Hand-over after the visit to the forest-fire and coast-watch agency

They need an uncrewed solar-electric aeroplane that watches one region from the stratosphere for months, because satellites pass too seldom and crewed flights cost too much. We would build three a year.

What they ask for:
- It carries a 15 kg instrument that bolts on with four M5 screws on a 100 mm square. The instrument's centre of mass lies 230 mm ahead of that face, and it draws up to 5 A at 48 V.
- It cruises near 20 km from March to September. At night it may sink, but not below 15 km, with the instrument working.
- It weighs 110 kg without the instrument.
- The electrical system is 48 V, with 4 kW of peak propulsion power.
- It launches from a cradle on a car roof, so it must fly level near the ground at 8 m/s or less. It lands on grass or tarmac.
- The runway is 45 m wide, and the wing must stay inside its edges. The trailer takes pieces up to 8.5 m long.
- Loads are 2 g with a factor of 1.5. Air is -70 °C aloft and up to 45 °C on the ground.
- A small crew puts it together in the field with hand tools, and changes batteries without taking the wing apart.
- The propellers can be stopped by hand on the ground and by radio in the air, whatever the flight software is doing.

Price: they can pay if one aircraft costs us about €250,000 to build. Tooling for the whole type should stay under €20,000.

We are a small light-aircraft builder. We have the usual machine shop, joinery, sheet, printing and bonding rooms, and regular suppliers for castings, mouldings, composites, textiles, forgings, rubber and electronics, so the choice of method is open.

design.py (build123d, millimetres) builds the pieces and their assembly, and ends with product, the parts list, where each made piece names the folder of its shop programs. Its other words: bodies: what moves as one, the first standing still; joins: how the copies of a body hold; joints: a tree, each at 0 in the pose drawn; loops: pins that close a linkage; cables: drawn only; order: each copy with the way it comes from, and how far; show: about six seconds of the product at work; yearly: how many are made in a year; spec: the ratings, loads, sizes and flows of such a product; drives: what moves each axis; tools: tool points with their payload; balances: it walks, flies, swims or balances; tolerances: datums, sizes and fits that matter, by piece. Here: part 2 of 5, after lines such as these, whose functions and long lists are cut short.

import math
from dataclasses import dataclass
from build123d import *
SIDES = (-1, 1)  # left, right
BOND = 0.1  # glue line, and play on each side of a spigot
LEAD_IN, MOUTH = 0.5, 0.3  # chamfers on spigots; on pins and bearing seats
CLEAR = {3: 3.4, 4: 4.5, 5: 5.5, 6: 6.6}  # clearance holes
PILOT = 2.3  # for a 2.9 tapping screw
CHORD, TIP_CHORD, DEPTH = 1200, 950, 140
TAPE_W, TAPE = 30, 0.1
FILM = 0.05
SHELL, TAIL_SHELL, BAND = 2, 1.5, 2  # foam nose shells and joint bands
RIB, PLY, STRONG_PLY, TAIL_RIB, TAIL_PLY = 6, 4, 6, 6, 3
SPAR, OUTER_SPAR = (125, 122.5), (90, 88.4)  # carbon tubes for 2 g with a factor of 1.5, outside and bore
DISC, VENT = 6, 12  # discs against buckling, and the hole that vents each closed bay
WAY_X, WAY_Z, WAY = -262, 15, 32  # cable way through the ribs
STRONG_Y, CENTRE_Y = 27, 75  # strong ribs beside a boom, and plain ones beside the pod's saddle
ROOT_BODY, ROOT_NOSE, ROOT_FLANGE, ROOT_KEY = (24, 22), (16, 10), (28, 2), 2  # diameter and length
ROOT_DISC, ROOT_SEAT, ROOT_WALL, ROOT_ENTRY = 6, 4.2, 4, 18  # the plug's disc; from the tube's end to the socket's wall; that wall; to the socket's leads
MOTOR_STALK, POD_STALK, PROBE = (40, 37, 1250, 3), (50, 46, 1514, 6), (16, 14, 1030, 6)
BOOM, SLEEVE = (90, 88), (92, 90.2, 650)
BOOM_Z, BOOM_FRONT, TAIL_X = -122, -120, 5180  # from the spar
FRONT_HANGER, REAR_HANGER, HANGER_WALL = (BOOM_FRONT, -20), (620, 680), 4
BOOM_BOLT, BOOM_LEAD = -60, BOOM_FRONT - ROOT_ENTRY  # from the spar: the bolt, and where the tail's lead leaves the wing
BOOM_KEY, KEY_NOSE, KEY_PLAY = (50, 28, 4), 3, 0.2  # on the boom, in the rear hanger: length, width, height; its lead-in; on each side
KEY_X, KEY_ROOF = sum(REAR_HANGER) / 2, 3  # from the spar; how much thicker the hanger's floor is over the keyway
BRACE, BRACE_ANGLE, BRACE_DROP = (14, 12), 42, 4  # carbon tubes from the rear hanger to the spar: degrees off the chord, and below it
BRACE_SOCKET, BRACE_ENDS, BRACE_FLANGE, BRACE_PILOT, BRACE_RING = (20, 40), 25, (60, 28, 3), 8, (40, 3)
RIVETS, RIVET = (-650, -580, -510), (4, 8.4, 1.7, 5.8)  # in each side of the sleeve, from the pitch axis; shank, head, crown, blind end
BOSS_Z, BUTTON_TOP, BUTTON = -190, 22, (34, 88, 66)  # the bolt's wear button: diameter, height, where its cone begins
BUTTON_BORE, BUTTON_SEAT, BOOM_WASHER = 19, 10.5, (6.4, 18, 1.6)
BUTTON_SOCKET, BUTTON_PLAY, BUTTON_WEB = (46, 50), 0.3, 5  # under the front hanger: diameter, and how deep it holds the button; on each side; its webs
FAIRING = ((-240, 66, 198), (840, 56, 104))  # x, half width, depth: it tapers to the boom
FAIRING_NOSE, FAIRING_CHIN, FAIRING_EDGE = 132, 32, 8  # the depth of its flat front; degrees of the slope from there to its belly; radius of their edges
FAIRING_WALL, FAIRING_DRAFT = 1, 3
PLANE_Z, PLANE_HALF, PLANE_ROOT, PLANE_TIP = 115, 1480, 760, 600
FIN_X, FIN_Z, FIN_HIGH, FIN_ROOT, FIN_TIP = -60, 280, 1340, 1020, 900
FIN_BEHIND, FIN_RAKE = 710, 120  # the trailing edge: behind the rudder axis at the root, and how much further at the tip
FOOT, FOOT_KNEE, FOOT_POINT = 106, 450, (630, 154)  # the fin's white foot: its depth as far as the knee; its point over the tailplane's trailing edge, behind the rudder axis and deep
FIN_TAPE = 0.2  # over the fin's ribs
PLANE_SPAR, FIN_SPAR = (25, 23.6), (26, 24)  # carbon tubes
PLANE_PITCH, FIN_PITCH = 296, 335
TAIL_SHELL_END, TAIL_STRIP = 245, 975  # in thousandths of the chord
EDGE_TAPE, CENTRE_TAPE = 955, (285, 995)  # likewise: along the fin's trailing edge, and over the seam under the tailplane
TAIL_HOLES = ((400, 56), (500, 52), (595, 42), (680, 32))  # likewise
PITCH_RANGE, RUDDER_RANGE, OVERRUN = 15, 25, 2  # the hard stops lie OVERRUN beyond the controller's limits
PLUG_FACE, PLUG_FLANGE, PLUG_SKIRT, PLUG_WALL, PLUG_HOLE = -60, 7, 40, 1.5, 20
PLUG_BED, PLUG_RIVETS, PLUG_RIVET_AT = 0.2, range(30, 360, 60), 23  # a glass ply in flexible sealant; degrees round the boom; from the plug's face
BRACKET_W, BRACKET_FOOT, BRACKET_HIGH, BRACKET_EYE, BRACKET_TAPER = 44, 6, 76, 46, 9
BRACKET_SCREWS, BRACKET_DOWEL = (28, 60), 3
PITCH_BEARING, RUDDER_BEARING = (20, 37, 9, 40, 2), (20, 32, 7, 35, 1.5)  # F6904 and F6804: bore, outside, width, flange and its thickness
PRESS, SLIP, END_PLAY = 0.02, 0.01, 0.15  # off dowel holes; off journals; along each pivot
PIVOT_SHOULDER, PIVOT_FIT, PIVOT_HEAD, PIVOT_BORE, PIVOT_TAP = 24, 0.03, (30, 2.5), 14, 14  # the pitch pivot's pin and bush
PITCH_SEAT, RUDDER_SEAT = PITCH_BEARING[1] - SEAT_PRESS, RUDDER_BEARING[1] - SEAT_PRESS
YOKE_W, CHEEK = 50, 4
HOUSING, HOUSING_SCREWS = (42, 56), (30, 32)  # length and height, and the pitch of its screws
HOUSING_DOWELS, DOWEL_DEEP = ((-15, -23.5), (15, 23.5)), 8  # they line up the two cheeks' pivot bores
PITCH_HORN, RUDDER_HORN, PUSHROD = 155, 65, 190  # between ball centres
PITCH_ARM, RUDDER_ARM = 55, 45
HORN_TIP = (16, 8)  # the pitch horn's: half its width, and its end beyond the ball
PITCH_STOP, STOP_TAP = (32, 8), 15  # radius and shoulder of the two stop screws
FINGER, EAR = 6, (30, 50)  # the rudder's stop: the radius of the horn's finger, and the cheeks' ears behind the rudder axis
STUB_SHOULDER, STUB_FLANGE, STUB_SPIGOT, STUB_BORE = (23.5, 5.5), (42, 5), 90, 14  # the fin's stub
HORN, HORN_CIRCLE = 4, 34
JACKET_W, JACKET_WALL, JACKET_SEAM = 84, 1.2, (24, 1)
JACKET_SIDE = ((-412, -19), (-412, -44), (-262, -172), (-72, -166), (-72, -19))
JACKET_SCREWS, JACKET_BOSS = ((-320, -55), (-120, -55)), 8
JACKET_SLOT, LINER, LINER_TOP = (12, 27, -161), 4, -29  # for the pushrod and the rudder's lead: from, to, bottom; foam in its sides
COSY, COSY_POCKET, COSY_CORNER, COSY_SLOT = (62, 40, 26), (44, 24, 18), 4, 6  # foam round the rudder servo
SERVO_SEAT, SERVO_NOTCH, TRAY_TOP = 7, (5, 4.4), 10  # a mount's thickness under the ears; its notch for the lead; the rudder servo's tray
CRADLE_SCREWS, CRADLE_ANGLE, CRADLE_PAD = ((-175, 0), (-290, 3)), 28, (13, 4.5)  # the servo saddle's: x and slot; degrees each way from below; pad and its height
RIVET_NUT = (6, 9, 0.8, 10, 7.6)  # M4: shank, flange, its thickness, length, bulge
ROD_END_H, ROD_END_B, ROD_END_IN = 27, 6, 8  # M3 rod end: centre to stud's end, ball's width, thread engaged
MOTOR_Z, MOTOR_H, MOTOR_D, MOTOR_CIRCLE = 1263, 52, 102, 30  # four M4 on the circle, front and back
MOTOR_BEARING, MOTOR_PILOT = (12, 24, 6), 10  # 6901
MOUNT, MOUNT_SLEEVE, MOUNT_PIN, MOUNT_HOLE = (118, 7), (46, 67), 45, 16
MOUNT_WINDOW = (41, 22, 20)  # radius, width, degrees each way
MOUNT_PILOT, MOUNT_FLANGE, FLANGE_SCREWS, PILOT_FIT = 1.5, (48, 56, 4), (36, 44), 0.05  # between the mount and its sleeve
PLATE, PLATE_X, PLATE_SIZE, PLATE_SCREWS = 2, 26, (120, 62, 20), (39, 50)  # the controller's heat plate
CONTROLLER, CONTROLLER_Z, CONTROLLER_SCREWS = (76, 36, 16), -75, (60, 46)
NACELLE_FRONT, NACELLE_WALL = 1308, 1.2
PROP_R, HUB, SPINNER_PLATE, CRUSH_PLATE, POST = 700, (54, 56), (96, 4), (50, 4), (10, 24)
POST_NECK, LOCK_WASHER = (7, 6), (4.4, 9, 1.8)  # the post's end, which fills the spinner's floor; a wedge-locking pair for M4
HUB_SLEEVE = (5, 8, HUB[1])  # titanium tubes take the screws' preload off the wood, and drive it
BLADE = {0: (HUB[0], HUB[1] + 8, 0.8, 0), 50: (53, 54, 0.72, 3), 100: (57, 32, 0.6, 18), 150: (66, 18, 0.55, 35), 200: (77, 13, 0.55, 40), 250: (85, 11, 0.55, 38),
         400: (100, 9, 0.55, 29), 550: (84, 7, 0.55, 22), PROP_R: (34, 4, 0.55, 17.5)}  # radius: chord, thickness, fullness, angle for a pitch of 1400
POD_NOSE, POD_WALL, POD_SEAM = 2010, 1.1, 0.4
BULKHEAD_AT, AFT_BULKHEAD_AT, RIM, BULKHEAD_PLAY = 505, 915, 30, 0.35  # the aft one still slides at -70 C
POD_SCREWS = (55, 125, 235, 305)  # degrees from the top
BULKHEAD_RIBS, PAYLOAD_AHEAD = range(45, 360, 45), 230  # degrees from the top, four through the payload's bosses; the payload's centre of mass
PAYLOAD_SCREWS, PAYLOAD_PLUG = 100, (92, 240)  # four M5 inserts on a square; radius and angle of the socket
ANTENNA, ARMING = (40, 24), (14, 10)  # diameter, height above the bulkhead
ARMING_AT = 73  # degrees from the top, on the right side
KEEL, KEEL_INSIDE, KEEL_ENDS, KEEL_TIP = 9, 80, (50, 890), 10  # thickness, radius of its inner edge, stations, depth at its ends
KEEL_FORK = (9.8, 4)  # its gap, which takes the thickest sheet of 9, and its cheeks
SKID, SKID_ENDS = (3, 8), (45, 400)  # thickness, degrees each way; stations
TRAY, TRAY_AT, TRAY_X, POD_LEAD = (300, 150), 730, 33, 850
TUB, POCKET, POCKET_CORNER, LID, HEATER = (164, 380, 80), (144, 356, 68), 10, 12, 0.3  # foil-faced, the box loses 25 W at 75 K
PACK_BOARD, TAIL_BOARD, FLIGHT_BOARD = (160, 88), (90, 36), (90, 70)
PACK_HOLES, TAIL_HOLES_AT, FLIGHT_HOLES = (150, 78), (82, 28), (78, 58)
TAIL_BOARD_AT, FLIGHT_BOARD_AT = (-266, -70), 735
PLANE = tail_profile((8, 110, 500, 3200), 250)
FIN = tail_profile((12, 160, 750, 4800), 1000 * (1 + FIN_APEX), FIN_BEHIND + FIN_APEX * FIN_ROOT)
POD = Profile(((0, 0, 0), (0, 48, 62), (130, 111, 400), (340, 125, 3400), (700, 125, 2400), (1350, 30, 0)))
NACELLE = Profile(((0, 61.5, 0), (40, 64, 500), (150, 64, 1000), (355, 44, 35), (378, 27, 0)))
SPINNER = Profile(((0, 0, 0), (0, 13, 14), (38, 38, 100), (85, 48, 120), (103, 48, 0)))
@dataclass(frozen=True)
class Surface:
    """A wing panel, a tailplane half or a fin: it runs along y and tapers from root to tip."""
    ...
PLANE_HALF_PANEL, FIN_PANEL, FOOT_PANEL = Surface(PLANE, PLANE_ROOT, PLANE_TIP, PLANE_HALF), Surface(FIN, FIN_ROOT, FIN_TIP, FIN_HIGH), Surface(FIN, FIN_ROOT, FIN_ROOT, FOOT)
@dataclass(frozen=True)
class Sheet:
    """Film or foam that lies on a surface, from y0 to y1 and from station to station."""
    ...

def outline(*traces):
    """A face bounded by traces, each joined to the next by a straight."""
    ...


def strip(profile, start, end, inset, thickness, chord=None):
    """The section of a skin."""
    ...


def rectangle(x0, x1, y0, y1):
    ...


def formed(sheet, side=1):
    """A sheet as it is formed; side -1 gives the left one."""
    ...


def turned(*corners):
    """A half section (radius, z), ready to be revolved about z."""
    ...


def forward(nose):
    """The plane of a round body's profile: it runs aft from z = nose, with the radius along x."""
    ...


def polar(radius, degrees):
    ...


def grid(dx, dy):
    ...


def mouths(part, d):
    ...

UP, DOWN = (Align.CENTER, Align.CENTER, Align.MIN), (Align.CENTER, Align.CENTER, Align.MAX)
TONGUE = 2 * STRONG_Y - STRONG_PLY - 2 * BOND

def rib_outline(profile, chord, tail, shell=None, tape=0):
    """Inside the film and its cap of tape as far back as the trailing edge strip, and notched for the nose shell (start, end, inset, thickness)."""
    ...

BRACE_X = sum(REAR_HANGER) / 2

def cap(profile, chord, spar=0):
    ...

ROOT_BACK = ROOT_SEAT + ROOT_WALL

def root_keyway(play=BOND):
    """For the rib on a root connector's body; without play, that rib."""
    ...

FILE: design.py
# ---------------------------------------------------------------- boom socket

def button_socket(x0, x1):
    """The wing sags onto the wear buttons as it lands. The socket takes their drag off the boom's bolt, and its webs lead it into the hanger's ring."""
    (d, deep), r = BUTTON_SOCKET, BUTTON[0] / 2 + BUTTON_PLAY
    mouth, ring = BOSS_Z - deep, BOOM[0] / 2 + HANGER_WALL
    with BuildPart() as socket:
        with BuildSketch(Plane.XZ):
            Polygon((x0, BOOM_Z), (x0, BOOM_Z - ring), (BOOM_BOLT - r, mouth), (BOOM_BOLT + r, mouth), (x1, BOOM_Z - ring), (x1, BOOM_Z), align=None)
        with BuildSketch(Plane.YZ.offset(BOOM_BOLT)):
            Polygon((-ring, BOOM_Z), (-r, mouth), (r, mouth), (ring, BOOM_Z), align=None)
        extrude(amount=BUTTON_WEB / 2, both=True)
        with Locations((BOOM_BOLT, 0, mouth)):
            Cylinder(d / 2, BOOM_Z - mouth, align=UP)
            Cylinder(r, BOOM_Z - mouth, align=UP, mode=Mode.SUBTRACT)
            Cone(r + 1, r, 1, align=UP, mode=Mode.SUBTRACT)
    return socket.part


def make_hanger(span, front):
    """A ring round the boom with a hollow tongue between the strong ribs.

    The front one has an end wall for the boom's connector and a socket for the wear button; the rear one has a keyway.
    """
    (x0, x1), r, top, back = span, BOOM[0] / 2 + BOND, -20 if front else -38, ROOT_BACK * front
    along = Pos(0, 0, BOOM_Z) * Rot(0, 90, 0)
    with BuildPart() as hanger:
        with BuildSketch(Plane.YZ.offset(x0 - back)):
            with Locations((0, BOOM_Z)):
                Circle(r + HANGER_WALL)
                Rectangle(TONGUE, top - BOOM_Z, align=(Align.CENTER, Align.MIN))
        extrude(amount=x1 - x0 + back)
        with Locations(((x0 - back + x1) / 2, 0, -DEPTH / 2 + (0 if front else KEY_ROOF))):
            Box(x1 - x0 + back - 6, TONGUE - 6, DEPTH, align=UP, mode=Mode.SUBTRACT)
        if front:
            add(button_socket(x0 - back, x1))
            extrude(Plane(along).offset(x0 - ROOT_BACK) * root_keyway(), amount=ROOT_BACK, mode=Mode.SUBTRACT)
            with Locations((BOOM_BOLT, 0, BOSS_Z)):
                Cylinder(10, INSERT_Z - BOSS_Z, align=UP)
                Cylinder(CLEAR[6] / 2, INSERT_Z - BOSS_Z, align=UP, mode=Mode.SUBTRACT)
            with Locations((BOOM_BOLT, 0, INSERT_Z)):
                Cylinder(3.5, 10, align=DOWN, mode=Mode.SUBTRACT)
            with Locations(Rot(90, 0, 0)):
                Cylinder(SPAR[0] / 2 + BOND, SPAR[0], mode=Mode.SUBTRACT)
        else:
            with Locations((KEY_X, 0, BOOM_Z)):
                Box(x1 - x0, BOOM_KEY[1] + 2 * KEY_PLAY, BOOM[0] / 2 + BOOM_KEY[2] + KEY_PLAY, align=UP, mode=Mode.SUBTRACT)
        socket = ROOT_BODY[0] / 2 + BOND
        bore = turned((0, x0 - ROOT_BACK), (socket, x0 - ROOT_BACK), (socket, x0 - ROOT_SEAT), (r - 4, x0 - ROOT_SEAT), (r - 4, x0), (r, x0), (r, x1 - 3), (r + 2, x1), (0, x1))
        revolve(along * bore, Axis.Z.located(along), mode=Mode.SUBTRACT)
    return hanger.part


INSERT_Z = BOSS_Z - BUTTON_SEAT - BOOM_WASHER[2] + 140  # the tip of the boom's M6 x 140 bolt


def make_boom_key():
    """The boom lies below the braces, and this key stops its side load from rolling the rear hanger. It is bonded on in the jig that drills the boom's cross hole."""
    (long, wide, high), r = BOOM_KEY, BOOM[0] / 2
    with BuildPart() as key:
        with BuildSketch() as plan:
            Rectangle(long, wide)
            chamfer(plan.vertices().group_by(Axis.X)[0], KEY_NOSE)
        extrude(amount=r + high)
        with Locations(Rot(0, 90, 0)):
            Cylinder(r + BOND, long, mode=Mode.SUBTRACT)
    return key.part


# The braces lead the fin's side load from the rear hanger into the spar. Their pieces lie in the plane through the spar's axis and both braces.
BRACE_FRAME = Plane(origin=(BRACE_X, STRONG_Y, 0), x_dir=(0, 0, 1), z_dir=polar(1, 180 - BRACE_ANGLE)).location
BRACE_REACH = (BRACE_X - SPAR[0] / 2) / math.cos(math.radians(BRACE_ANGLE))
BRACE_Y = (BRACE_FRAME * Pos(0, 0, BRACE_REACH)).position.Y


def brace_socket(mouth):
    """From the middle of the part that it stands on, outward."""
    (d, deep), r = BRACE_SOCKET, BRACE[0] / 2 + BOND
    with BuildPart() as socket:
        revolve(mouth * turned((0, -d), (d / 2, -d), (d / 2, BRACE_ENDS + deep), (r + 1, BRACE_ENDS + deep), (r, BRACE_ENDS + deep - 1), (r, BRACE_ENDS), (0, BRACE_ENDS)), Axis.Z.located(mouth))
    return socket.part


def make_brace_foot():
    """On a strong rib, located by its pilot."""
    face = Plane.ZX.offset(STRONG_Y + STRONG_PLY / 2)
    with BuildPart() as foot:
        add(brace_socket(BRACE_FRAME))
        split(bisect_by=face)
        with BuildSketch(face):
            with Locations((0, BRACE_X - 5)):
                SlotOverall(*BRACE_FLANGE[:2], rotation=90)
        extrude(amount=BRACE_FLANGE[2])
        with BuildSketch(face):
            with Locations((0, BRACE_X)):
                Circle(BRACE_PILOT / 2)
        extrude(amount=LEAD_IN - STRONG_PLY)
    return foot.part


def make_brace_saddle():
    wide, wall = BRACE_RING
    with BuildPart() as saddle:
        add(brace_socket(BRACE_FRAME * Pos(0, 0, BRACE_REACH) * Rot(180, 0, 0)))
        with Locations(Pos(0, BRACE_Y, 0) * Rot(90, 0, 0)):
            Cylinder(SPAR[0] / 2 + wall, wide)
            Hole(SPAR[0] / 2 + BOND)
    return saddle.part


def make_wear_button():
    d, high, rim = BUTTON
    with BuildPart() as button:
        revolve(turned((CLEAR[6] / 2, 0), (d / 2, 0), (d / 2, rim), (BUTTON_TOP / 2, high), (BUTTON_BORE / 2, high), (BUTTON_BORE / 2, BUTTON_SEAT), (CLEAR[6] / 2, BUTTON_SEAT)), Axis.Z)
    return button.part


def fairing_section(half, deep, wall, top):
    """A U with draft, open towards the wing; it reaches up to top."""
    draft = math.radians(FAIRING_DRAFT)
    r = (half * math.cos(draft) - deep * math.sin(draft)) / (1 - math.sin(draft))
    rim, (y, z) = half - wall / math.cos(draft) + top * math.tan(draft), polar(r - wall, -FAIRING_DRAFT)
    return outline([Vector(-rim, top), Vector(-y, r - deep + z), Vector(0, wall - deep), Vector(y, r - deep + z), Vector(rim, top)])


def fairing_body(wall, top=0):
    sections = [Plane.YZ.offset(x) * fairing_section(half, deep, wall, top) for x, half, deep in FAIRING]
    nose = (FAIRING[0][0] + 2 * FAIRING_EDGE, 0, -FAIRING_NOSE)
    with BuildPart() as body:
        loft(sections, ruled=True)
        for slope in (90 - FAIRING_DRAFT, FAIRING_CHIN):
            split(bisect_by=Plane(Pos(*nose) * Rot(0, slope, 0)).offset(wall))
        front = [edge for edge in body.edges() if edge.bounding_box().max.X < 0 and edge.center().Z < top - 1]
        fillet(front, FAIRING_EDGE - wall)
    return body.part


def make_socket_fairing():
    with BuildPart() as fairing:
        add(fairing_body(0))
        add(fairing_body(FAIRING_WALL, 1), mode=Mode.SUBTRACT)
        with Locations((BOOM_BOLT, 0, 0)):
            Cylinder(BUTTON[0] / 2 + 1, FAIRING[0][2], align=DOWN, mode=Mode.SUBTRACT)
    return fairing.part


# ---------------------------------------------------------------- tail

@dataclass(frozen=True)
class Servo:
    """z = 0 is the underside of its ears, and the output's axis is z."""
    name: str
    stall: float  # N m
    case: tuple  # length, width, above and below the ears' underside
    ears: tuple  # length, thickness
    holes: tuple
    mid: float  # middle of the case, from the output
    heater: tuple
    arm: float

    @property
    def arm_top(self):
        return self.case[2] + 6.6

    @property
    def screws(self):
        return [(self.mid + x, y) for x, y in grid(*self.holes)]

    @property
    def lead(self):
        return self.mid + self.case[0] / 2, 0, 4 - self.case[3]


STANDARD_SERVO = Servo("Servo", 6, (40.4, 20, 10, 26.7), (54.5, 2.5), (49.5, 10), -10.1, (36, 18), RUDDER_ARM)  # standard 20 mm servo
LARGE_SERVO = Servo("Pitch servo", 12, (66, 30, 12, 36), (83, 3), (75, 17.8), -16.5, (60, 26), PITCH_ARM)  # large 30 mm servo: it also holds the fin's weight and drag
CHEEK_OUT = YOKE_W / 2 + CHEEK
RIVET_HOLES = [(x, RIVET[0] + BOND) for x in RIVETS]
PITCH_FACE = BRACKET_W / 2 + PITCH_BEARING[4]  # the bearings' outer faces
BOOM_END = PLUG_FACE - PLUG_FLANGE
PLUG_R = BOOM[1] / 2 - PLUG_BED
END_HOLES = [*[(angle, PLUG_FACE - PLUG_RIVET_AT, RIVET[0] + BOND) for angle in PLUG_RIVETS], *[(side * CRADLE_ANGLE, x, RIVET_NUT[0] + BOND) for x, _ in CRADLE_SCREWS for side in SIDES]]  # in boom and sleeve
HOUSING_TOP = PLANE_Z + HOUSING[1] / 2
STUB_Z = HOUSING_TOP + RUDDER_BEARING[4]  # the stub's shoulder on the upper bearing
HORN_Z = STUB_Z + STUB_SHOULDER[1] + STUB_FLANGE[1]
STUB_GROOVE = HOUSING[1] + 2 * RUDDER_BEARING[4]
CHEEK_SCREWS = [(FIN_X + x, PLANE_Z + z) for x, z in grid(*HOUSING_SCREWS)]
CHEEK_DOWELS = [(FIN_X + x, PLANE_Z + z) for x, z in HOUSING_DOWELS]
PITCH_SERVO = (-PUSHROD, YOKE_W / 2 - ROD_END_B - LARGE_SERVO.arm_top, PITCH_ARM - PITCH_HORN)
RUDDER_SERVO = (FIN_X + math.sqrt(PUSHROD**2 - (RUDDER_HORN - RUDDER_ARM) ** 2), 0, HORN_Z + HORN - STANDARD_SERVO.arm_top)
RUDDER_SERVO_MID = RUDDER_SERVO[0] - STANDARD_SERVO.mid
TAIL_NOSE = (PLANE.under(TAIL_SHELL_END), PLANE.over(TAIL_SHELL_END), FILM, TAIL_SHELL)
PLANE_NOSE = Sheet(PLANE_HALF_PANEL, CHEEK_OUT, PLANE_HALF, *TAIL_NOSE)
PLANE_LOWER = Sheet(PLANE_HALF_PANEL, 0, PLANE_HALF, 0, PLANE.nose, 0, FILM, cuts=(rectangle(-88, 80, -CHEEK_OUT, CHEEK_OUT + 0.5),))
PLANE_UPPER = Sheet(PLANE_HALF_PANEL, 0, PLANE_HALF, PLANE.nose, PLANE.end, 0, FILM,
                    cuts=(rectangle(FIN_X - 26, FIN_X + EAR[1] + 8, -1, CHEEK_OUT + 0.5), rectangle(RUDDER_SERVO_MID - 32, RUDDER_SERVO_MID + 32, -1, 13)))
FIN_NOSE = Sheet(FIN_PANEL, TAIL_PLY, FIN_HIGH, *TAIL_NOSE)
FIN_FILM = Sheet(FIN_PANEL, 0, FIN_HIGH, 0, FIN.end, 0, FILM)
HEEL_X, HEEL = FOOT_POINT
FIN_FOOT = Sheet(FOOT_PANEL, -HEEL, 0, FIN.under(TAIL_STRIP), FIN.over(TAIL_STRIP), 0, TAIL_SHELL,
                 cuts=(((-FIN_ROOT, -FOOT), (-FIN_ROOT, -2 * HEEL), (FIN_ROOT, -2 * HEEL), (FIN_ROOT, 0), (FIN_BEHIND - 16, 0), (HEEL_X, -HEEL), (FOOT_KNEE, -FOOT)),))
PLANE_RIBS = [k * PLANE_PITCH - TAIL_RIB / 2 for k in range(1, PLANE_HALF // PLANE_PITCH + 1)]
FIN_RIBS = [k * FIN_PITCH - TAIL_RIB / 2 for k in range(1, FIN_HIGH // FIN_PITCH + 1)]
FIN_TAPES = [Sheet(FIN_PANEL, y - TAPE_W / 2, y + TAPE_W / 2, 0, FIN.end, -FIN_TAPE, FIN_TAPE) for y in FIN_RIBS[:-1]]
FIN_NOSE_FILM = Sheet(FIN_PANEL, 0, FIN_HIGH, *TAIL_NOSE[:2], -FIN_TAPE - FILM, FILM)  # a second skin against wear, whose edges are the upright seams
FIN_EDGE_TAPES = {side: Sheet(FIN_PANEL, 0, FIN_HIGH, *span, -FIN_TAPE - FILM, FILM) for side, span in zip(SIDES, ((FIN.over(EDGE_TAPE), FIN.end), (0, FIN.under(EDGE_TAPE))))}
PLANE_TAPE = Sheet(Surface(PLANE, PLANE_ROOT, PLANE_ROOT, TAPE_W), -TAPE_W / 2, TAPE_W / 2, PLANE.under(CENTRE_TAPE[1]), PLANE.under(CENTRE_TAPE[0]), -TAPE, TAPE, cuts=PLANE_LOWER.cuts)


def tail_rib(surface, y, thickness, spar, shell=TAIL_NOSE, holes=TAIL_HOLES, screws=(), rake=0):
    """Its square end stops short of a raked trailing edge."""
    profile, chord = surface.profile, surface.chord(y + thickness / 2)
    k = chord / profile.chord
    with BuildPart() as rib:
        with BuildSketch():
            add(rib_outline(profile, chord, TAIL_STRIP - thickness * rake / surface.span / k, shell))
            Circle(spar[0] / 2 + BOND, mode=Mode.SUBTRACT)
            for x, d in holes:
                with Locations(((x - profile.anchor[0]) * k + profile.shift, 0)):
                    Circle(round(d * k) / 2, mode=Mode.SUBTRACT)
            for x, z in screws:
                with Locations((x, z - PLANE_Z)):
                    Circle(4.5, mode=Mode.SUBTRACT)
        extrude(amount=thickness / 2, both=True)
    return rib.part


def make_tailplane_root_rib():
    return tail_rib(PLANE_HALF_PANEL, CHEEK_OUT + TAIL_PLY / 2, TAIL_PLY, PLANE_SPAR, holes=TAIL_HOLES[2:], screws=CHEEK_SCREWS)


def make_tailplane_rib(k):
    return tail_rib(PLANE_HALF_PANEL, PLANE_RIBS[k], TAIL_RIB, PLANE_SPAR)


def make_tailplane_cap():
    return cap(PLANE, PLANE_TIP)


def make_fin_root_rib():
    return tail_rib(FIN_PANEL, TAIL_PLY / 2, TAIL_PLY, FIN_SPAR, None, rake=FIN_RAKE)


def make_fin_rib(k):
    return tail_rib(FIN_PANEL, FIN_RIBS[k], TAIL_RIB, FIN_SPAR, rake=FIN_RAKE)


def make_fin_cap():
    return cap(FIN, FIN_TIP)


def make_fin_foot():
    return formed(FIN_FOOT)


def make_foot_rib():
    with BuildPart() as rib:
        with BuildSketch():
            add(outline(FIN.trace(FIN.under(900), FIN.over(900), TAIL_SHELL, FIN_ROOT)))
            Circle(FIN_SPAR[0] / 2 + BOND, mode=Mode.SUBTRACT)
            with Locations((-120, 0)):
                Circle(VENT / 2, mode=Mode.SUBTRACT)
        extrude(amount=TAIL_RIB / 2, both=True)
    return rib.part


def make_boom_plug():
    """z = 0 is the face for the bracket; x is down. Six rivets through sleeve, boom and skirt carry the tail; the sealant only beds it."""
    r = PLUG_R
    with BuildPart() as plug:
        revolve(turned((PLUG_HOLE / 2, 0), (SLEEVE[0] / 2 - LEAD_IN, 0), (SLEEVE[0] / 2, -LEAD_IN), (SLEEVE[0] / 2, -PLUG_FLANGE), (r, -PLUG_FLANGE), (r, LEAD_IN - PLUG_SKIRT), (r - LEAD_IN, -PLUG_SKIRT),
                       (r - PLUG_WALL, -PLUG_SKIRT), (r - PLUG_WALL, -PLUG_FLANGE), (PLUG_HOLE / 2, -PLUG_FLANGE)), Axis.Z)
        with Locations(*grid(*BRACKET_SCREWS[::-1])):
            Hole(4 / 2)
        with GridLocations(BRACKET_SCREWS[1], 0, 2, 1):
            Hole((BRACKET_DOWEL - PRESS) / 2)
        with Locations(*[radial(angle, r, -PLUG_RIVET_AT) for angle in PLUG_RIVETS]):
            Hole((RIVET[0] + BOND) / 2, 2 * PLUG_WALL)
    return plug.part

def bracket_outline():
    foot, (x, eye) = PLUG_FACE + BRACKET_FOOT, polar(BRACKET_EYE / 2, 90 + BRACKET_TAPER)
    neck = eye - (x - foot) * math.tan(math.radians(BRACKET_TAPER))
    with BuildSketch() as sketch:
        with BuildLine():
            Polyline((x, eye), (foot, neck), (foot, BRACKET_HIGH / 2), (PLUG_FACE, BRACKET_HIGH / 2), (PLUG_FACE, -BRACKET_HIGH / 2), (foot, -BRACKET_HIGH / 2), (foot, -neck), (x, -eye))
            ThreePointArc((x, -eye), (BRACKET_EYE / 2, 0), (x, eye))
        make_face()
        fillet([v for v in sketch.vertices() if abs(v.X - foot) < 1e-6 and abs(abs(v.Y) - neck) < 1e-6], 8)
    return sketch.sketch


BRACKET_HOLE = (-46, 14)  # x, diameter: lightening


def make_pivot_bracket():
    """The pitch axis is its z."""
    with BuildPart() as bracket:
        extrude(bracket_outline(), amount=BRACKET_W / 2, both=True)
        Hole(PITCH_SEAT / 2)
        chamfer(mouths(bracket, PITCH_SEAT), MOUTH)
        with Locations(*[(-PITCH_STOP[0], 0, side * BRACKET_W / 2) for side in SIDES]):
            Hole(6 / 2, STOP_TAP)
        with Locations((BRACKET_HOLE[0], 0)):
            Hole(BRACKET_HOLE[1] / 2)
        with BuildSketch(Plane.YZ.offset(PLUG_FACE)):
            with Locations(*grid(*BRACKET_SCREWS[::-1])):
                Circle(CLEAR[4] / 2)
            with GridLocations(BRACKET_SCREWS[1], 0, 2, 1):
                Circle(BRACKET_DOWEL / 2)
        extrude(amount=BRACKET_FOOT, mode=Mode.SUBTRACT)
    return bracket.part


def stop_slot_arc(stop, middle, swing):
    """The middle line of the curved slot that a stop screw runs in."""
    return Edge.make_three_point_arc(*[polar(stop[0], middle + k * (swing + OVERRUN)) for k in (-1, 0, 1)])


CHEEK_WINDOW = (-8, 62, 36)


def cheek_outline(horn):
    front = FIN_X - HOUSING[0] / 2 - 1
    below = ((-44, -22), (-HORN_TIP[0], -PITCH_HORN - HORN_TIP[1]), (HORN_TIP[0], -PITCH_HORN - HORN_TIP[1]), (20, -22)) if horn else ((-44, -22), (20, -22))
    ear = [(FIN_X + x, z) for x, z in ((EAR[1], HOUSING_TOP), (EAR[1], HORN_Z + HORN + 2), (EAR[0], HORN_Z + HORN + 2), (EAR[0], HOUSING_TOP))]
    with BuildSketch() as sketch:
        Polygon(*below, (22, HOUSING_TOP), *ear, (front, HOUSING_TOP), (front, PLANE_Z - HOUSING[1] / 2), (-38, 55), align=None)
        fillet(sketch.vertices(), 7)
    return sketch.sketch


def make_cheek(horn):
    """One side of the yoke, with an ear that stops the rudder; the right one runs down as the pitch horn."""
    with BuildPart() as cheek:
        with BuildSketch():
            add(cheek_outline(horn))
            SlotArc(stop_slot_arc(PITCH_STOP, 180, PITCH_RANGE), PITCH_STOP[1] + 1, mode=Mode.SUBTRACT)
        extrude(amount=CHEEK)
        Hole(PIVOT_SHOULDER / 2)
        with Locations((0, PLANE_Z)):
            Hole(PLANE_SPAR[0] / 2 + BOND)
        with Locations(CHEEK_WINDOW[:2]):
            Hole(CHEEK_WINDOW[2] / 2)
        with Locations(*CHEEK_SCREWS):
            Hole(CLEAR[4] / 2)
        with Locations(*CHEEK_DOWELS):
            Hole(BRACKET_DOWEL / 2)
        if horn:
            with Locations((0, -PITCH_HORN)):
                Hole(3 / 2)
    return cheek.part


HOUSING_TAP = 11.5  # depth of the holes


def make_rudder_housing():
    """The rudder axis is its z."""
    with BuildPart() as housing:
        Box(HOUSING[0], YOKE_W, HOUSING[1])
        Hole(RUDDER_SEAT / 2)
        chamfer(mouths(housing, RUDDER_SEAT), MOUTH)
        for face in housing.faces().filter_by(Axis.Y):
            with Locations(*[Location((x, face.center().Y, z), (90, 0, 0)) for x, z in grid(*HOUSING_SCREWS)]):
                Hole(4 / 2, HOUSING_TAP)
            with Locations(*[Location((x, face.center().Y, z), (90, 0, 0)) for x, z in HOUSING_DOWELS]):
                Hole((BRACKET_DOWEL - PRESS) / 2, DOWEL_DEEP + 1)
    return housing.part


def ring(bore, d, length):
    with BuildPart() as part:
        with BuildSketch():
            Circle(d / 2)
            Circle(bore / 2, mode=Mode.SUBTRACT)
        extrude(amount=length)
    return part.part


RUDDER_SPACER = (20.1, 23, STUB_GROOVE - 2 * RUDDER_BEARING[2])


def make_spacer(size):
    return ring(*size)


def tapped_rod(d, length, thread, deep):
    with BuildPart() as rod:
        Cylinder(d / 2, length)
        chamfer(mouths(rod, d), MOUTH)
        with Locations((0, 0, length / 2), (0, 0, -length / 2)):
            Cylinder(thread / 2, 2 * deep, mode=Mode.SUBTRACT)
    return rod.part


PIVOT_JOURNAL, PIVOT_STEP, PIVOT_END = PITCH_BEARING[0] - SLIP, PITCH_FACE + END_PLAY / 2, CHEEK_OUT + PIVOT_HEAD[1]
PIVOT_COLLAR = ((PIVOT_SHOULDER - PIVOT_FIT) / 2 - MOUTH, PIVOT_STEP), ((PIVOT_SHOULDER - PIVOT_FIT) / 2, PIVOT_STEP + MOUTH), ((PIVOT_SHOULDER - PIVOT_FIT) / 2, CHEEK_OUT), (PIVOT_HEAD[0] / 2, CHEEK_OUT), (PIVOT_HEAD[0] / 2, PIVOT_END)


def make_pivot_pin():
    """Its shoulder fills one cheek and locates that bearing. Its end bottoms in the bush, so the screw doesn't load the bearings."""
    r = PIVOT_JOURNAL / 2
    with BuildPart() as pin:
        revolve(turned((0, -CHEEK_OUT), (r - LEAD_IN, -CHEEK_OUT), (r, LEAD_IN - CHEEK_OUT), (r, PIVOT_STEP), *PIVOT_COLLAR, (0, PIVOT_END)), Axis.Z)
        Hole(5 / 2)
        with Locations((0, 0, PIVOT_TAP - CHEEK_OUT)):
            Cylinder(PIVOT_BORE / 2, 2 * PIVOT_END, align=UP, mode=Mode.SUBTRACT)
    return pin.part


def make_pivot_bush():
    """Fills the other cheek, and takes the pin's end."""
    r = (PITCH_BEARING[0] + PIVOT_FIT) / 2
    with BuildPart() as bush:
        revolve(turned((0, CHEEK_OUT), (r, CHEEK_OUT), (r, PIVOT_STEP + MOUTH), (r + MOUTH, PIVOT_STEP), *PIVOT_COLLAR, (0, PIVOT_END)), Axis.Z)
        Hole(CLEAR[5] / 2)
    return bush.part


ROD, ROD_TAP = (6, PUSHROD - 2 * (ROD_END_H - ROD_END_IN)), 13


def make_pushrod():
    return tapped_rod(*ROD, 3, ROD_TAP)


JOURNAL, STUB_END, CIRCLIP_AT, CIRCLIP_GROOVE = RUDDER_BEARING[0] - SLIP, STUB_GROOVE + 4, STUB_GROOVE + END_PLAY, (19, 1.3)  # DIN 471 for a shaft of 20
HORN_SCREWS = [polar(HORN_CIRCLE / 2, a) for a in (30, 150, 270)]


def make_fin_stub():
    """z = 0 is the shoulder on the upper bearing."""
    journal, spigot, bore = JOURNAL / 2, FIN_SPAR[1] / 2 - BOND / 2, STUB_BORE / 2
    (shoulder, low), (flange, thick) = STUB_SHOULDER, STUB_FLANGE
    with BuildPart() as stub:
        revolve(turned((bore, -STUB_END), (journal - LEAD_IN, -STUB_END), (journal, LEAD_IN - STUB_END), (journal, 0), (shoulder / 2, 0), (shoulder / 2, low), (flange / 2, low), (flange / 2, low + thick),
                       (spigot, low + thick), (spigot, STUB_SPIGOT - LEAD_IN), (spigot - LEAD_IN, STUB_SPIGOT), (bore, STUB_SPIGOT)), Axis.Z)
        revolve(turned(*rectangle(CIRCLIP_GROOVE[0] / 2, journal + 1, -CIRCLIP_AT - CIRCLIP_GROOVE[1], -CIRCLIP_AT)), Axis.Z, mode=Mode.SUBTRACT)
        with Locations(*HORN_SCREWS):
            Hole(3 / 2)
    return stub.part


def horn_outline():
    """An arm for the pushrod, and a finger that points aft between the cheeks' ears."""
    reach = (YOKE_W / 2 - FINGER) / math.sin(math.radians(RUDDER_RANGE + OVERRUN))
    with BuildSketch() as sketch:
        with BuildLine():
            Polyline((reach, FINGER), (reach - 10, FINGER), (20, 13), (12, 22), (7, RUDDER_HORN + 7), (-7, RUDDER_HORN + 7), (-23, 8), (-10, -24), (10, -24), (20, -11), (reach - 10, -FINGER), (reach, -FINGER))
            ThreePointArc((reach, -FINGER), (reach + FINGER, 0), (reach, FINGER))
        make_face()
        fillet([v for v in sketch.vertices() if v.X < reach - 1], 6)
    return sketch.sketch


def make_rudder_horn():
    with BuildPart() as horn:
        extrude(horn_outline(), amount=HORN)
        Hole(FIN_SPAR[1] / 2)
        with Locations(*HORN_SCREWS):
            Hole(CLEAR[3] / 2)
        with Locations((0, RUDDER_HORN)):
            Hole(3 / 2)
    return horn.part


def servo_opening(servo):
    """In a servo's frame: the window for its case, a notch that lets its lead pass, and the pilots for its screws."""
    with BuildSketch() as sketch:
        with Locations((servo.mid, 0)):
            Rectangle(servo.case[0] + 0.6, servo.case[1] + 0.6)
        with Locations((servo.lead[0], 0)):
            SlotOverall(2 * SERVO_NOTCH[0], SERVO_NOTCH[1])
        with Locations(*servo.screws):
            Circle(PILOT / 2)
    return sketch.sketch


PITCH_SERVO_FRAME = Plane(origin=PITCH_SERVO, x_dir=(-1, 0, 0), z_dir=(0, 1, 0)).location
RUDDER_SERVO_FRAME = Pos(*RUDDER_SERVO) * Rot(0, 0, 180)
TAIL_BOARD_FRAME = Plane(origin=(TAIL_BOARD_AT[0], PITCH_SERVO[1] - SERVO_SEAT - 4, TAIL_BOARD_AT[1]), x_dir=(1, 0, 0), z_dir=(0, -1, 0)).location
ALONG_BOOM = Rot(0, 90, 0)


def cradle_places(height):
    """Under the boom's sleeve, with z pointing outward and x forward; each with the length of its slot."""
    return [(ALONG_BOOM * radial(side * CRADLE_ANGLE, SLEEVE[0] / 2 + height, x), slot) for x, slot in CRADLE_SCREWS for side in SIDES]


SADDLE_LOW = PITCH_SERVO[2] - LARGE_SERVO.case[1] / 2 - 9  # the lower edge of its web, under the servo


def make_servo_saddle():
    """Screwed under the boom's sleeve; it carries the pitch servo, the tail board and the jacket. Round holes hold it at the servo, and slots let its front shrink."""
    (x0, _), (x1, _) = JACKET_SCREWS
    board_low, servo_front = TAIL_BOARD_AT[1] - TAIL_BOARD[1] / 2 - 2, PITCH_SERVO[0] - LARGE_SERVO.mid - LARGE_SERVO.ears[0] / 2 - 4
    with BuildPart() as saddle:
        with BuildSketch(Plane.YZ.offset(x0 - 8)):
            Circle(SLEEVE[0] / 2 + 2.5)
            Rectangle(60, SLEEVE[0] + 10, align=(Align.CENTER, Align.MAX), mode=Mode.INTERSECT)
        extrude(amount=x1 - x0 + 16)
        with BuildSketch(Plane.XZ.offset(-PITCH_SERVO[1])):
            Polygon((x0 - 8, -SLEEVE[0] / 2), (x0 - 8, board_low), (servo_front - 20, board_low), (servo_front, SADDLE_LOW), (x1 + 8, SADDLE_LOW), (x1 + 8, -SLEEVE[0] / 2), align=None)
        extrude(amount=SERVO_SEAT)
        with BuildSketch(Plane.XZ):
            with Locations(*JACKET_SCREWS):
                Circle(JACKET_BOSS / 2)
        extrude(amount=JACKET_W / 2 - JACKET_WALL, both=True)
        with BuildSketch(Plane(TAIL_BOARD_FRAME)):
            RectangleRounded(TAIL_HOLES_AT[0] - 12, TAIL_HOLES_AT[1] - 4, 4)
        extrude(amount=-4 - SERVO_SEAT, mode=Mode.SUBTRACT)
        with BuildSketch(Plane(TAIL_BOARD_FRAME)):
            with Locations(*grid(*TAIL_HOLES_AT)):
                Circle(3.2)
        extrude(amount=-4)
        with Locations(*[TAIL_BOARD_FRAME * Pos(x, y) for x, y in grid(*TAIL_HOLES_AT)]):
            Hole(PILOT / 2, 12)
        with Locations(*[Location((x, side * (JACKET_W / 2 - JACKET_WALL), z), (90, 0, 0)) for x, z in JACKET_SCREWS for side in SIDES]):
            Hole(PILOT / 2, 10)
        extrude(PITCH_SERVO_FRAME * servo_opening(LARGE_SERVO), amount=-SERVO_SEAT, mode=Mode.SUBTRACT)
        for d, height, mode in ((CRADLE_PAD[0], CRADLE_PAD[1], Mode.ADD), (RIVET_NUT[1] + 1, RIVET_NUT[2], Mode.SUBTRACT), (CLEAR[4], CRADLE_PAD[1], Mode.SUBTRACT)):
            for place, slot in cradle_places(height):
                with BuildSketch(Plane(place)):
                    SlotOverall(d + slot, d) if slot else Circle(d / 2)
                extrude(amount=-height - 1, mode=mode)
        with Locations(ALONG_BOOM):
            Cylinder(SLEEVE[0] / 2 + BOND, 2 * SLEEVE[2], mode=Mode.SUBTRACT)
    return saddle.part


def jacket_side(inset):
    with BuildSketch() as side:
        Polygon(*JACKET_SIDE, align=None)
        if inset:
            offset(amount=-inset, kind=Kind.INTERSECTION)
    return side.sketch


def make_servo_jacket():
    """Keeps the wind off the pitch servo and the tail board; shut but for a slot in its rear wall. A raised band runs round its deepest place, on which the tail rests on the ground."""
    (wide, proud), (y0, y1, bottom) = JACKET_SEAM, JACKET_SLOT
    with BuildPart() as jacket:
        extrude(Plane.XZ * jacket_side(-proud), amount=JACKET_W / 2 + proud, both=True)
        with Locations((JACKET_SIDE[2][0], 0, JACKET_SIDE[0][1])):
            Box(wide, 2 * JACKET_W, -JACKET_SIDE[2][1], align=DOWN, mode=Mode.INTERSECT)
        extrude(Plane.XZ * jacket_side(0), amount=JACKET_W / 2, both=True)
        extrude(Plane.XZ * jacket_side(JACKET_WALL), amount=JACKET_W / 2 - JACKET_WALL, both=True, mode=Mode.SUBTRACT)
        with Locations((JACKET_SIDE[-1][0], (y0 + y1) / 2, bottom)):
            Box(10, y1 - y0, -bottom, align=UP, mode=Mode.SUBTRACT)
        with Locations(ALONG_BOOM):
            Cylinder(SLEEVE[0] / 2 + 0.3, 2 * SLEEVE[2], mode=Mode.SUBTRACT)
        with Locations(*[Location((x, 0, z), (90, 0, 0)) for x, z in JACKET_SCREWS]):
            Hole(CLEAR[3] / 2)
    return jacket.part


def make_jacket_liner():
    """Notched for the saddle's bosses."""
    with BuildPart() as liner:
        with BuildSketch():
            add(jacket_side(JACKET_WALL + 0.3))
            with Locations((0, LINER_TOP)):
                Rectangle(2 * SLEEVE[2], JACKET_W, align=(Align.CENTER, Align.MIN), mode=Mode.SUBTRACT)
            for x, z in JACKET_SCREWS:
                SlotCenterPoint((x, LINER_TOP), (x, z), JACKET_BOSS + 1, mode=Mode.SUBTRACT)
        extrude(amount=LINER / 2, both=True)
    return liner.part


def make_servo_tray():
    """In the rudder servo's frame; its flanges are bonded between the tailplane's root ribs."""
    with BuildPart() as tray:
        with Locations((STANDARD_SERVO.mid, 0)):
            Box(70, 2 * CHEEK_OUT - BOND, 24, align=DOWN)
        with Locations((STANDARD_SERVO.mid, 0, -TRAY_TOP)):
            Box(70, 2 * CHEEK_OUT - 4, 24, align=DOWN, mode=Mode.SUBTRACT)
        extrude(servo_opening(STANDARD_SERVO), amount=-24, mode=Mode.SUBTRACT)
    return tray.part


def make_servo_cosy():
    """A foam cup under the tray, with a slot for the lead."""
    with BuildPart() as cosy:
        Box(*COSY, align=DOWN)
        with BuildSketch():
            RectangleRounded(*COSY_POCKET[:2], COSY_CORNER)
            Rectangle(COSY[0], COSY_SLOT, align=(Align.MIN, Align.CENTER))
        extrude(amount=-COSY_POCKET[2], mode=Mode.SUBTRACT)
    return cosy.part


# ---------------------------------------------------------------- propeller drive

MOTOR_SCREWS = [polar(MOTOR_CIRCLE / 2, a) for a in range(45, 360, 90)]
MOUNT_RECESS = (38, MOTOR_Z - MOTOR_STALK[2])  # room for the screws' heads, and the stalk's stop
MOUNT_SEAT = MOUNT[1] + MOUNT_PILOT  # of the motor's screws
MOUNT_WINDOWS, NACELLE_SCREWS, NACELLE_TAP = (90, 180, 270), range(45, 360, 90), 9
PLATE_HOLES = [(PLATE_SCREWS[0], side * PLATE_SCREWS[1] / 2) for side in SIDES]


def window_arc(middle):
    return Edge.make_three_point_arc(*[polar(MOUNT_WINDOW[0], middle + k * MOUNT_WINDOW[2]) for k in (-1, 0, 1)])


def radial(angle, radius, z):
    """A place on a round body, with z pointing outward."""
    return Rot(0, 0, angle) * Pos(radius, 0, z) * Rot(0, 90, 0)


def make_motor_mount():
    """z = 0 is the motor's face. It comes off its sleeve with the motor on it, which lays the motor's screws open."""
    (d, thick), pilot = MOUNT, (MOUNT_RECESS[0] - PILOT_FIT) / 2
    with BuildPart() as mount:
        revolve(turned((MOUNT_HOLE / 2, 0), (d / 2, 0), (d / 2, -thick), (pilot, -thick), (pilot, MOUTH - MOUNT_SEAT), (pilot - MOUTH, -MOUNT_SEAT), (MOUNT_HOLE / 2, -MOUNT_SEAT)), Axis.Z)
        with BuildSketch():
            for middle in MOUNT_WINDOWS:
                SlotArc(window_arc(middle), MOUNT_WINDOW[1])
            with Locations(*MOTOR_SCREWS):
                Circle(CLEAR[4] / 2)
            with Locations(*PLATE_HOLES):
                Circle(3 / 2)
            with Locations(*grid(*FLANGE_SCREWS)):
                Circle(4 / 2)
        extrude(amount=-MOUNT_SEAT, mode=Mode.SUBTRACT)
        with Locations(*[radial(a, d / 2, -thick / 2) for a in NACELLE_SCREWS]):
            Hole(3 / 2, NACELLE_TAP)
    return mount.part


def sleeve_flange():
    with BuildSketch() as flange:
        RectangleRounded(*MOUNT_FLANGE[:2], 6)
    return flange.sketch


def make_mount_sleeve():
    """In the mount's frame. Bonded and pinned on the stalk; its flange clears the heat plate, and its screws are reached with the nacelle slid back."""
    (sleeve, long), face, bore, recess = MOUNT_SLEEVE, -MOUNT[1], MOTOR_STALK[0] / 2 + BOND / 2, MOUNT_RECESS[0] / 2
    with BuildPart() as part:
        extrude(Plane.XY.offset(face) * sleeve_flange(), amount=-MOUNT_FLANGE[2])
        with Locations((0, 0, face)):
            Cylinder(sleeve / 2, long + face, align=DOWN)
        revolve(turned((0, face), (recess, face), (recess, -MOUNT_RECESS[1]), (bore, -MOUNT_RECESS[1]), (bore, LEAD_IN - long), (bore + LEAD_IN, -long), (0, -long)), Axis.Z, mode=Mode.SUBTRACT)
        with Locations(*grid(*FLANGE_SCREWS)):
            Hole(CLEAR[4] / 2)
        with Locations(radial(90, 0, -MOUNT_PIN)):
            Cylinder(4 / 2, sleeve + 2, mode=Mode.SUBTRACT)
    return part.part


CONTROLLER_HOLES = [(y, CONTROLLER_Z + z) for z, y in grid(*CONTROLLER_SCREWS)]
CLINCH_HOLE = 4.2


def make_heat_plate():
    """In the mount's frame: an angle that leads the speed controller's heat into the mount."""
    long, wide, foot = PLATE_SIZE
    x, z = PLATE_X, -MOUNT[1]
    with BuildPart() as plate:
        with BuildSketch(Plane.XZ) as side:
            Polygon((x, z), (x, z - long), (x + PLATE, z - long), (x + PLATE, z - PLATE), (x + foot, z - PLATE), (x + foot, z), align=None)
            fillet(side.vertices().sort_by_distance((x, z))[0], 2 * PLATE)
            fillet(side.vertices().sort_by_distance((x + PLATE, z - PLATE))[0], PLATE)
        extrude(amount=wide / 2, both=True)
        with Locations(*[(px, py, z) for px, py in PLATE_HOLES]):
            Hole(CLEAR[3] / 2, PLATE)
        with Locations(*[Location((x, y, at), (0, 90, 0)) for y, at in CONTROLLER_HOLES]):
            Hole(CLINCH_HOLE / 2, PLATE)
    return plate.part


NACELLE_SEAT = 63.6  # spot faces for its screws
NACELLE_SCREW_Z = MOTOR_Z - MOUNT[1] / 2 - NACELLE_FRONT


def make_nacelle():
    """z = 0 is its lip. Air comes in round the spinner and leaves round the stalk."""
    with BuildPart() as nacelle:
        revolve(forward(0) * strip(NACELLE, 0, NACELLE.end, 0, NACELLE_WALL), Axis.Z)
        with Locations(*[radial(a, MOUNT[0] / 2 + BOND / 2, NACELLE_SCREW_Z) for a in NACELLE_SCREWS]):
            Cylinder(6, NACELLE_SEAT - MOUNT[0] / 2 - 0.3, align=UP)
            Cylinder(CLEAR[3] / 2, 12, mode=Mode.SUBTRACT)
        with Locations(*[radial(a, NACELLE_SEAT, NACELLE_SCREW_Z) for a in NACELLE_SCREWS]):
            Cylinder(3.5, 2, align=UP, mode=Mode.SUBTRACT)
    return nacelle.part


def blade_section(y):
    """Across a blade: a cambered aerofoil outboard, full and even at the hub."""
    chord, thickness, fullness, angle = BLADE[abs(y)]
    foil, side = min(1, max(0, 1.3 - thickness / 30)), math.copysign(1, y)
    crest, camber = 0.12 * foil * side * chord, 0.025 * foil * chord
    with BuildSketch(Plane.XZ.offset(-y).shift_origin((0, y, HUB[1] / 2)).rotated((0, -side * angle, 0))) as section:
        with BuildLine():
            for end, face in grid(chord, thickness):
                blunt = fullness if end * side > 0 else fullness * (1 - 0.3 * foil)
                Bezier((end, 0), (end, blunt * face), (crest + (end - crest) * blunt, camber + face), (crest, camber + face))
        make_face()
    return section.sketch


def make_propeller():
    """Two blades in one piece, turning clockwise as seen from ahead; z = 0 is the hub's rear face. It is sealed, and balanced with paint to 0.1 g at the tip."""
    radii = list(BLADE)
    with BuildPart() as propeller:
        loft([blade_section(y) for y in (-radii[2], -radii[1], *radii[:3])])
        Box(4 * HUB[0], 4 * PROP_R, HUB[1], align=UP, mode=Mode.INTERSECT)
        Hole(MOTOR_PILOT / 2)
        with Locations(*MOTOR_SCREWS):
            Hole(HUB_SLEEVE[1] / 2 + BOND)
        for side in SIDES:
            for stretch in (radii[2:6], radii[5:]):
                loft([blade_section(side * y) for y in stretch])
    return propeller.part


SPINNER_WALL, SPINNER_LAP = 1.2, 2
SPINNER_TIP, SPINNER_SEAT = SPINNER.corners[-1][0] - SPINNER_LAP, HUB[1] + CRUSH_PLATE[1] + POST[1]


def make_spinner_plate():
    """z = 0 is the propeller's seat."""
    (d, thick), step = SPINNER_PLATE, SPINNER_PLATE[0] / 2 - SPINNER_WALL - BOND
    with BuildPart() as plate:
        revolve(turned((MOTOR_PILOT / 2, 0), (step, 0), (step, -SPINNER_LAP), (d / 2, -SPINNER_LAP), (d / 2, -thick), (MOTOR_PILOT / 2, -thick)), Axis.Z)
        with Locations(*MOTOR_SCREWS):
            Hole(CLEAR[4] / 2)
    return plate.part


POST_TAP = 16


def make_crush_plate():
    """Bears on the hub's four sleeves and keeps the propeller on them; its post takes the spinner's screw, and reaches through the spinner's floor so that the lock washer bears on metal."""
    with BuildPart() as plate:
        Cylinder(CRUSH_PLATE[0] / 2, CRUSH_PLATE[1], align=UP)
        Cylinder(POST[0] / 2, CRUSH_PLATE[1] + POST[1], align=UP)
        Cylinder(POST_NECK[0] / 2, CRUSH_PLATE[1] + POST[1] + POST_NECK[1], align=UP)
        with Locations((0, 0, CRUSH_PLATE[1] + POST[1] + POST_NECK[1])):
            Hole(4 / 2, POST_TAP)
        with Locations(*[(x, y, CRUSH_PLATE[1]) for x, y in MOTOR_SCREWS]):
            CounterBoreHole(CLEAR[4] / 2, LOCK_WASHER[1] / 2 + 0.3, LOCK_WASHER[2])
    return plate.part


def make_spinner():
    with BuildPart() as spinner:
        revolve(forward(SPINNER_TIP) * strip(SPINNER, 0, SPINNER.end, 0, SPINNER_WALL), Axis.Z)
        with Locations((0, 0, SPINNER_SEAT)):
            Cylinder(6.5, SPINNER_TIP - SPINNER_SEAT - 0.6, align=UP)
            Hole(POST_NECK[0] / 2 + BOND)
        with Locations((0, 0, SPINNER_TIP)):
            Hole(LOCK_WASHER[1] / 2 + 0.3, SPINNER_TIP - SPINNER_SEAT - POST_NECK[1])
        with BuildSketch(Plane.XZ):
            RectangleRounded(HUB[0] + 3, 2 * HUB[1] + 3, 8)
        extrude(amount=SPINNER_PLATE[0], both=True, mode=Mode.SUBTRACT)
    return spinner.part


# ---------------------------------------------------------------- pod: z = 0 at its nose

def pod_place(station, angle, inset=0):
    """On the pod's skin, at a station on one of its straights, with z pointing outward."""
    outer, inner = (POD.trace(POD.over(station), POD.over(station), i)[0] for i in (inset, inset + 1))
    normal = outer - inner
    return Rot(0, 0, angle) * Plane(origin=(outer.Y, 0, -outer.X), x_dir=(0, 1, 0), z_dir=(normal.Y, 0, -normal.X)).location


def pod_holes(upper):
    """(place, diameter) of the holes in one half."""
    screws = [(pod_place(s, a), CLEAR[3]) for s in (BULKHEAD_AT, AFT_BULKHEAD_AT) for a in POD_SCREWS if (polar(1, a)[0] > 0) == upper]
    return screws + [(pod_place(BULKHEAD_AT, 0), ANTENNA[0] + 2), (pod_place(BULKHEAD_AT, ARMING_AT), ARMING[0] + 2)] * upper


def pod_body(inset):
    points = POD.trace(0, POD.end, inset)
    with BuildPart() as body:
        revolve(forward(0) * outline(points, [Vector(points[-1].X, 0), points[0]]), Axis.Z)
    return body.part


def make_pod_shell(upper):
    with BuildPart() as shell:
        revolve(Rot(0, 0, -90 if upper else 90) * (forward(0) * strip(POD, 0, POD.end, 0, POD_WALL)), Axis.Z, 180)
        split(bisect_by=Plane.YZ.offset(POD_SEAM / 2 * (1 if upper else -1)), keep=Keep.TOP if upper else Keep.BOTTOM)
        for place, d in pod_holes(upper):
            with Locations(place):
                Cylinder(d / 2, 10, mode=Mode.SUBTRACT)
    return shell.part


def bulkhead(station, hub, floor):
    """A rim inside the shells with bosses for their screws, a web, ribs, and a hub on the stalk."""
    front, r = RIM / 2 - station, POD_STALK[0] / 2 + BOND
    with BuildPart() as part:
        with Locations((0, 0, front)):
            Cylinder(POD.corners[3][1], RIM, align=DOWN)
        add(pod_body(POD_WALL + 2), mode=Mode.SUBTRACT)
        with Locations((0, 0, front)):
            Cylinder(POD.corners[3][1], floor, align=DOWN)
            Cylinder(r + 4, hub, align=DOWN)
        with BuildSketch(*[Plane.XZ.rotated((0, 0, a)) for a in BULKHEAD_RIBS]):
            Polygon((r, front), (r, front - hub + 4), (POD.corners[3][1], front - 8), (POD.corners[3][1], front), align=None)
        extrude(amount=1, both=True)
        with Locations(*[pod_place(station, a) for a in POD_SCREWS]):
            Cylinder(4, 13, align=DOWN)
            Hole(PILOT / 2, 13)
        add(pod_body(POD_WALL + BOND / 2), mode=Mode.INTERSECT)
    return part.part


STALK_END = POD_STALK[2] - POD_NOSE
PAYLOAD_FACE = RIM / 2 - BULKHEAD_AT
ANTENNA_SEAT, ARMING_DEEP = 5, 22  # below the skin


def make_main_bulkhead():
    with BuildPart() as part:
        add(bulkhead(BULKHEAD_AT, 90, 3))
        with Locations(*[(x, y, PAYLOAD_FACE) for x, y in grid(PAYLOAD_SCREWS, PAYLOAD_SCREWS)]):
            Cylinder(8, 14, align=DOWN)
            Cylinder(3, 14, align=DOWN, mode=Mode.SUBTRACT)
        with Locations((*polar(*PAYLOAD_PLUG), PAYLOAD_FACE)):
            Hole(WAY / 2, 4)
        with Locations(pod_place(BULKHEAD_AT, 0, ANTENNA_SEAT)):
            Cylinder(ANTENNA[0] / 2 + 2, 3, align=DOWN)
            Cylinder(ANTENNA[0] / 2 + BOND, 10, align=UP, mode=Mode.SUBTRACT)
            Hole(4, 4)
        with Locations((4 - KEEL_INSIDE, 0, PAYLOAD_FACE)):
            Box(POD.corners[3][1] - KEEL_INSIDE + 2, KEEL_FORK[0] + 2 * KEEL_FORK[1], RIM, align=(Align.MAX, Align.CENTER, Align.MAX))
        with Locations((-KEEL_INSIDE, 0, PAYLOAD_FACE)):
            Box(KEEL_INSIDE, KEEL_FORK[0], 2 * RIM, align=(Align.MAX, Align.CENTER, Align.MAX), mode=Mode.SUBTRACT)
        with Locations(pod_place(BULKHEAD_AT, ARMING_AT, 2)):
            Cylinder(ARMING[0] / 2 + 3, ARMING_DEEP - 6, align=DOWN)
            Hole(ARMING[0] / 2 + BOND, ARMING_DEEP)
        with Locations((0, 0, STALK_END)):
            Cylinder(POD_STALK[0] / 2 + BOND, 100, align=DOWN, mode=Mode.SUBTRACT)
    return part.part


def make_aft_bulkhead():
    """Slides on the stalk: only the main bulkhead fixes the shells lengthwise, and they draw this one 3.3 forward in the cold."""
    with BuildPart() as part:
        add(bulkhead(AFT_BULKHEAD_AT, 36, 1.5))
        Hole(POD_STALK[0] / 2 + BULKHEAD_PLAY, 2 * POD_NOSE)
    return part.part


SEAM = (6, 10)  # thickness, width


def make_seam_rib():
    """Lies across the seam round the nose and keeps the two shells in line; x runs aft from the nose. Of the shells' plastic, so that it shrinks with them."""
    with BuildPart() as rib:
        with BuildSketch():
            add(strip(POD, 0, POD.over(-PAYLOAD_FACE), POD_WALL + 0.15, SEAM[1]))
            mirror(about=Plane.XZ)
        extrude(amount=SEAM[0] / 2, both=True)
    return rib.part


def make_keel():
    """Lies along the belly and bears in the main bulkhead's fork, so that the pod can land on its skid; x runs aft from the nose. Of the shells' plastic, likewise."""
    skin = POD.trace(*[POD.over(station) for station in KEEL_ENDS], POD_WALL + 2 * BOND)
    front, rear = (point - Vector(0, KEEL_TIP) for point in (skin[0], skin[-1]))
    with BuildPart() as keel:
        extrude(outline(skin, [rear, Vector(BULKHEAD_AT + RIM / 2, KEEL_INSIDE)], [Vector(2 * KEEL_ENDS[0], KEEL_INSIDE), front]), amount=KEEL / 2, both=True)
    return keel.part


def make_skid():
    """A wear strip under the keel."""
    thick, spread = SKID
    with BuildPart() as skid:
        revolve(Rot(0, 0, 180 - spread) * (forward(0) * strip(POD, POD.over(SKID_ENDS[0]), POD.over(BULKHEAD_AT), -thick, thick)), Axis.Z, 2 * spread)
        split(bisect_by=Plane.XY.offset(-SKID_ENDS[1]))
    return skid.part


def make_tray_saddle():
    with BuildPart() as saddle:
        with BuildSketch():
            Circle(POD_STALK[0] / 2 + 3)
            Polygon((10, -24), (TRAY_X - 3, -45), (TRAY_X, -45), (TRAY_X, 45), (TRAY_X - 3, 45), (10, 24), align=None)
            Circle(POD_STALK[0] / 2 + BOND, mode=Mode.SUBTRACT)
        extrude(amount=6, both=True)
    return saddle.part


def make_avionics_tray():
    """x runs forward, from the tray's middle."""
    with BuildPart() as tray:
        with BuildSketch():
            RectangleRounded(*TRAY, 10)
            with Locations((TRAY_AT - POD_LEAD, 0)):
                Circle(14, mode=Mode.SUBTRACT)
            with Locations((TRAY_AT - FLIGHT_BOARD_AT, 0)):
                with Locations(*grid(*FLIGHT_HOLES)):
                    Circle(CLEAR[4] / 2, mode=Mode.SUBTRACT)
                Circle(20, mode=Mode.SUBTRACT)
        extrude(amount=TAIL_PLY)
    return tray.part


# ---------------------------------------------------------------- batteries and boards

TUB_TOP = (TUB[2] - LID) / 2  # from the middle of the closed box

TUB_FLOOR = TUB_TOP - POCKET[2]
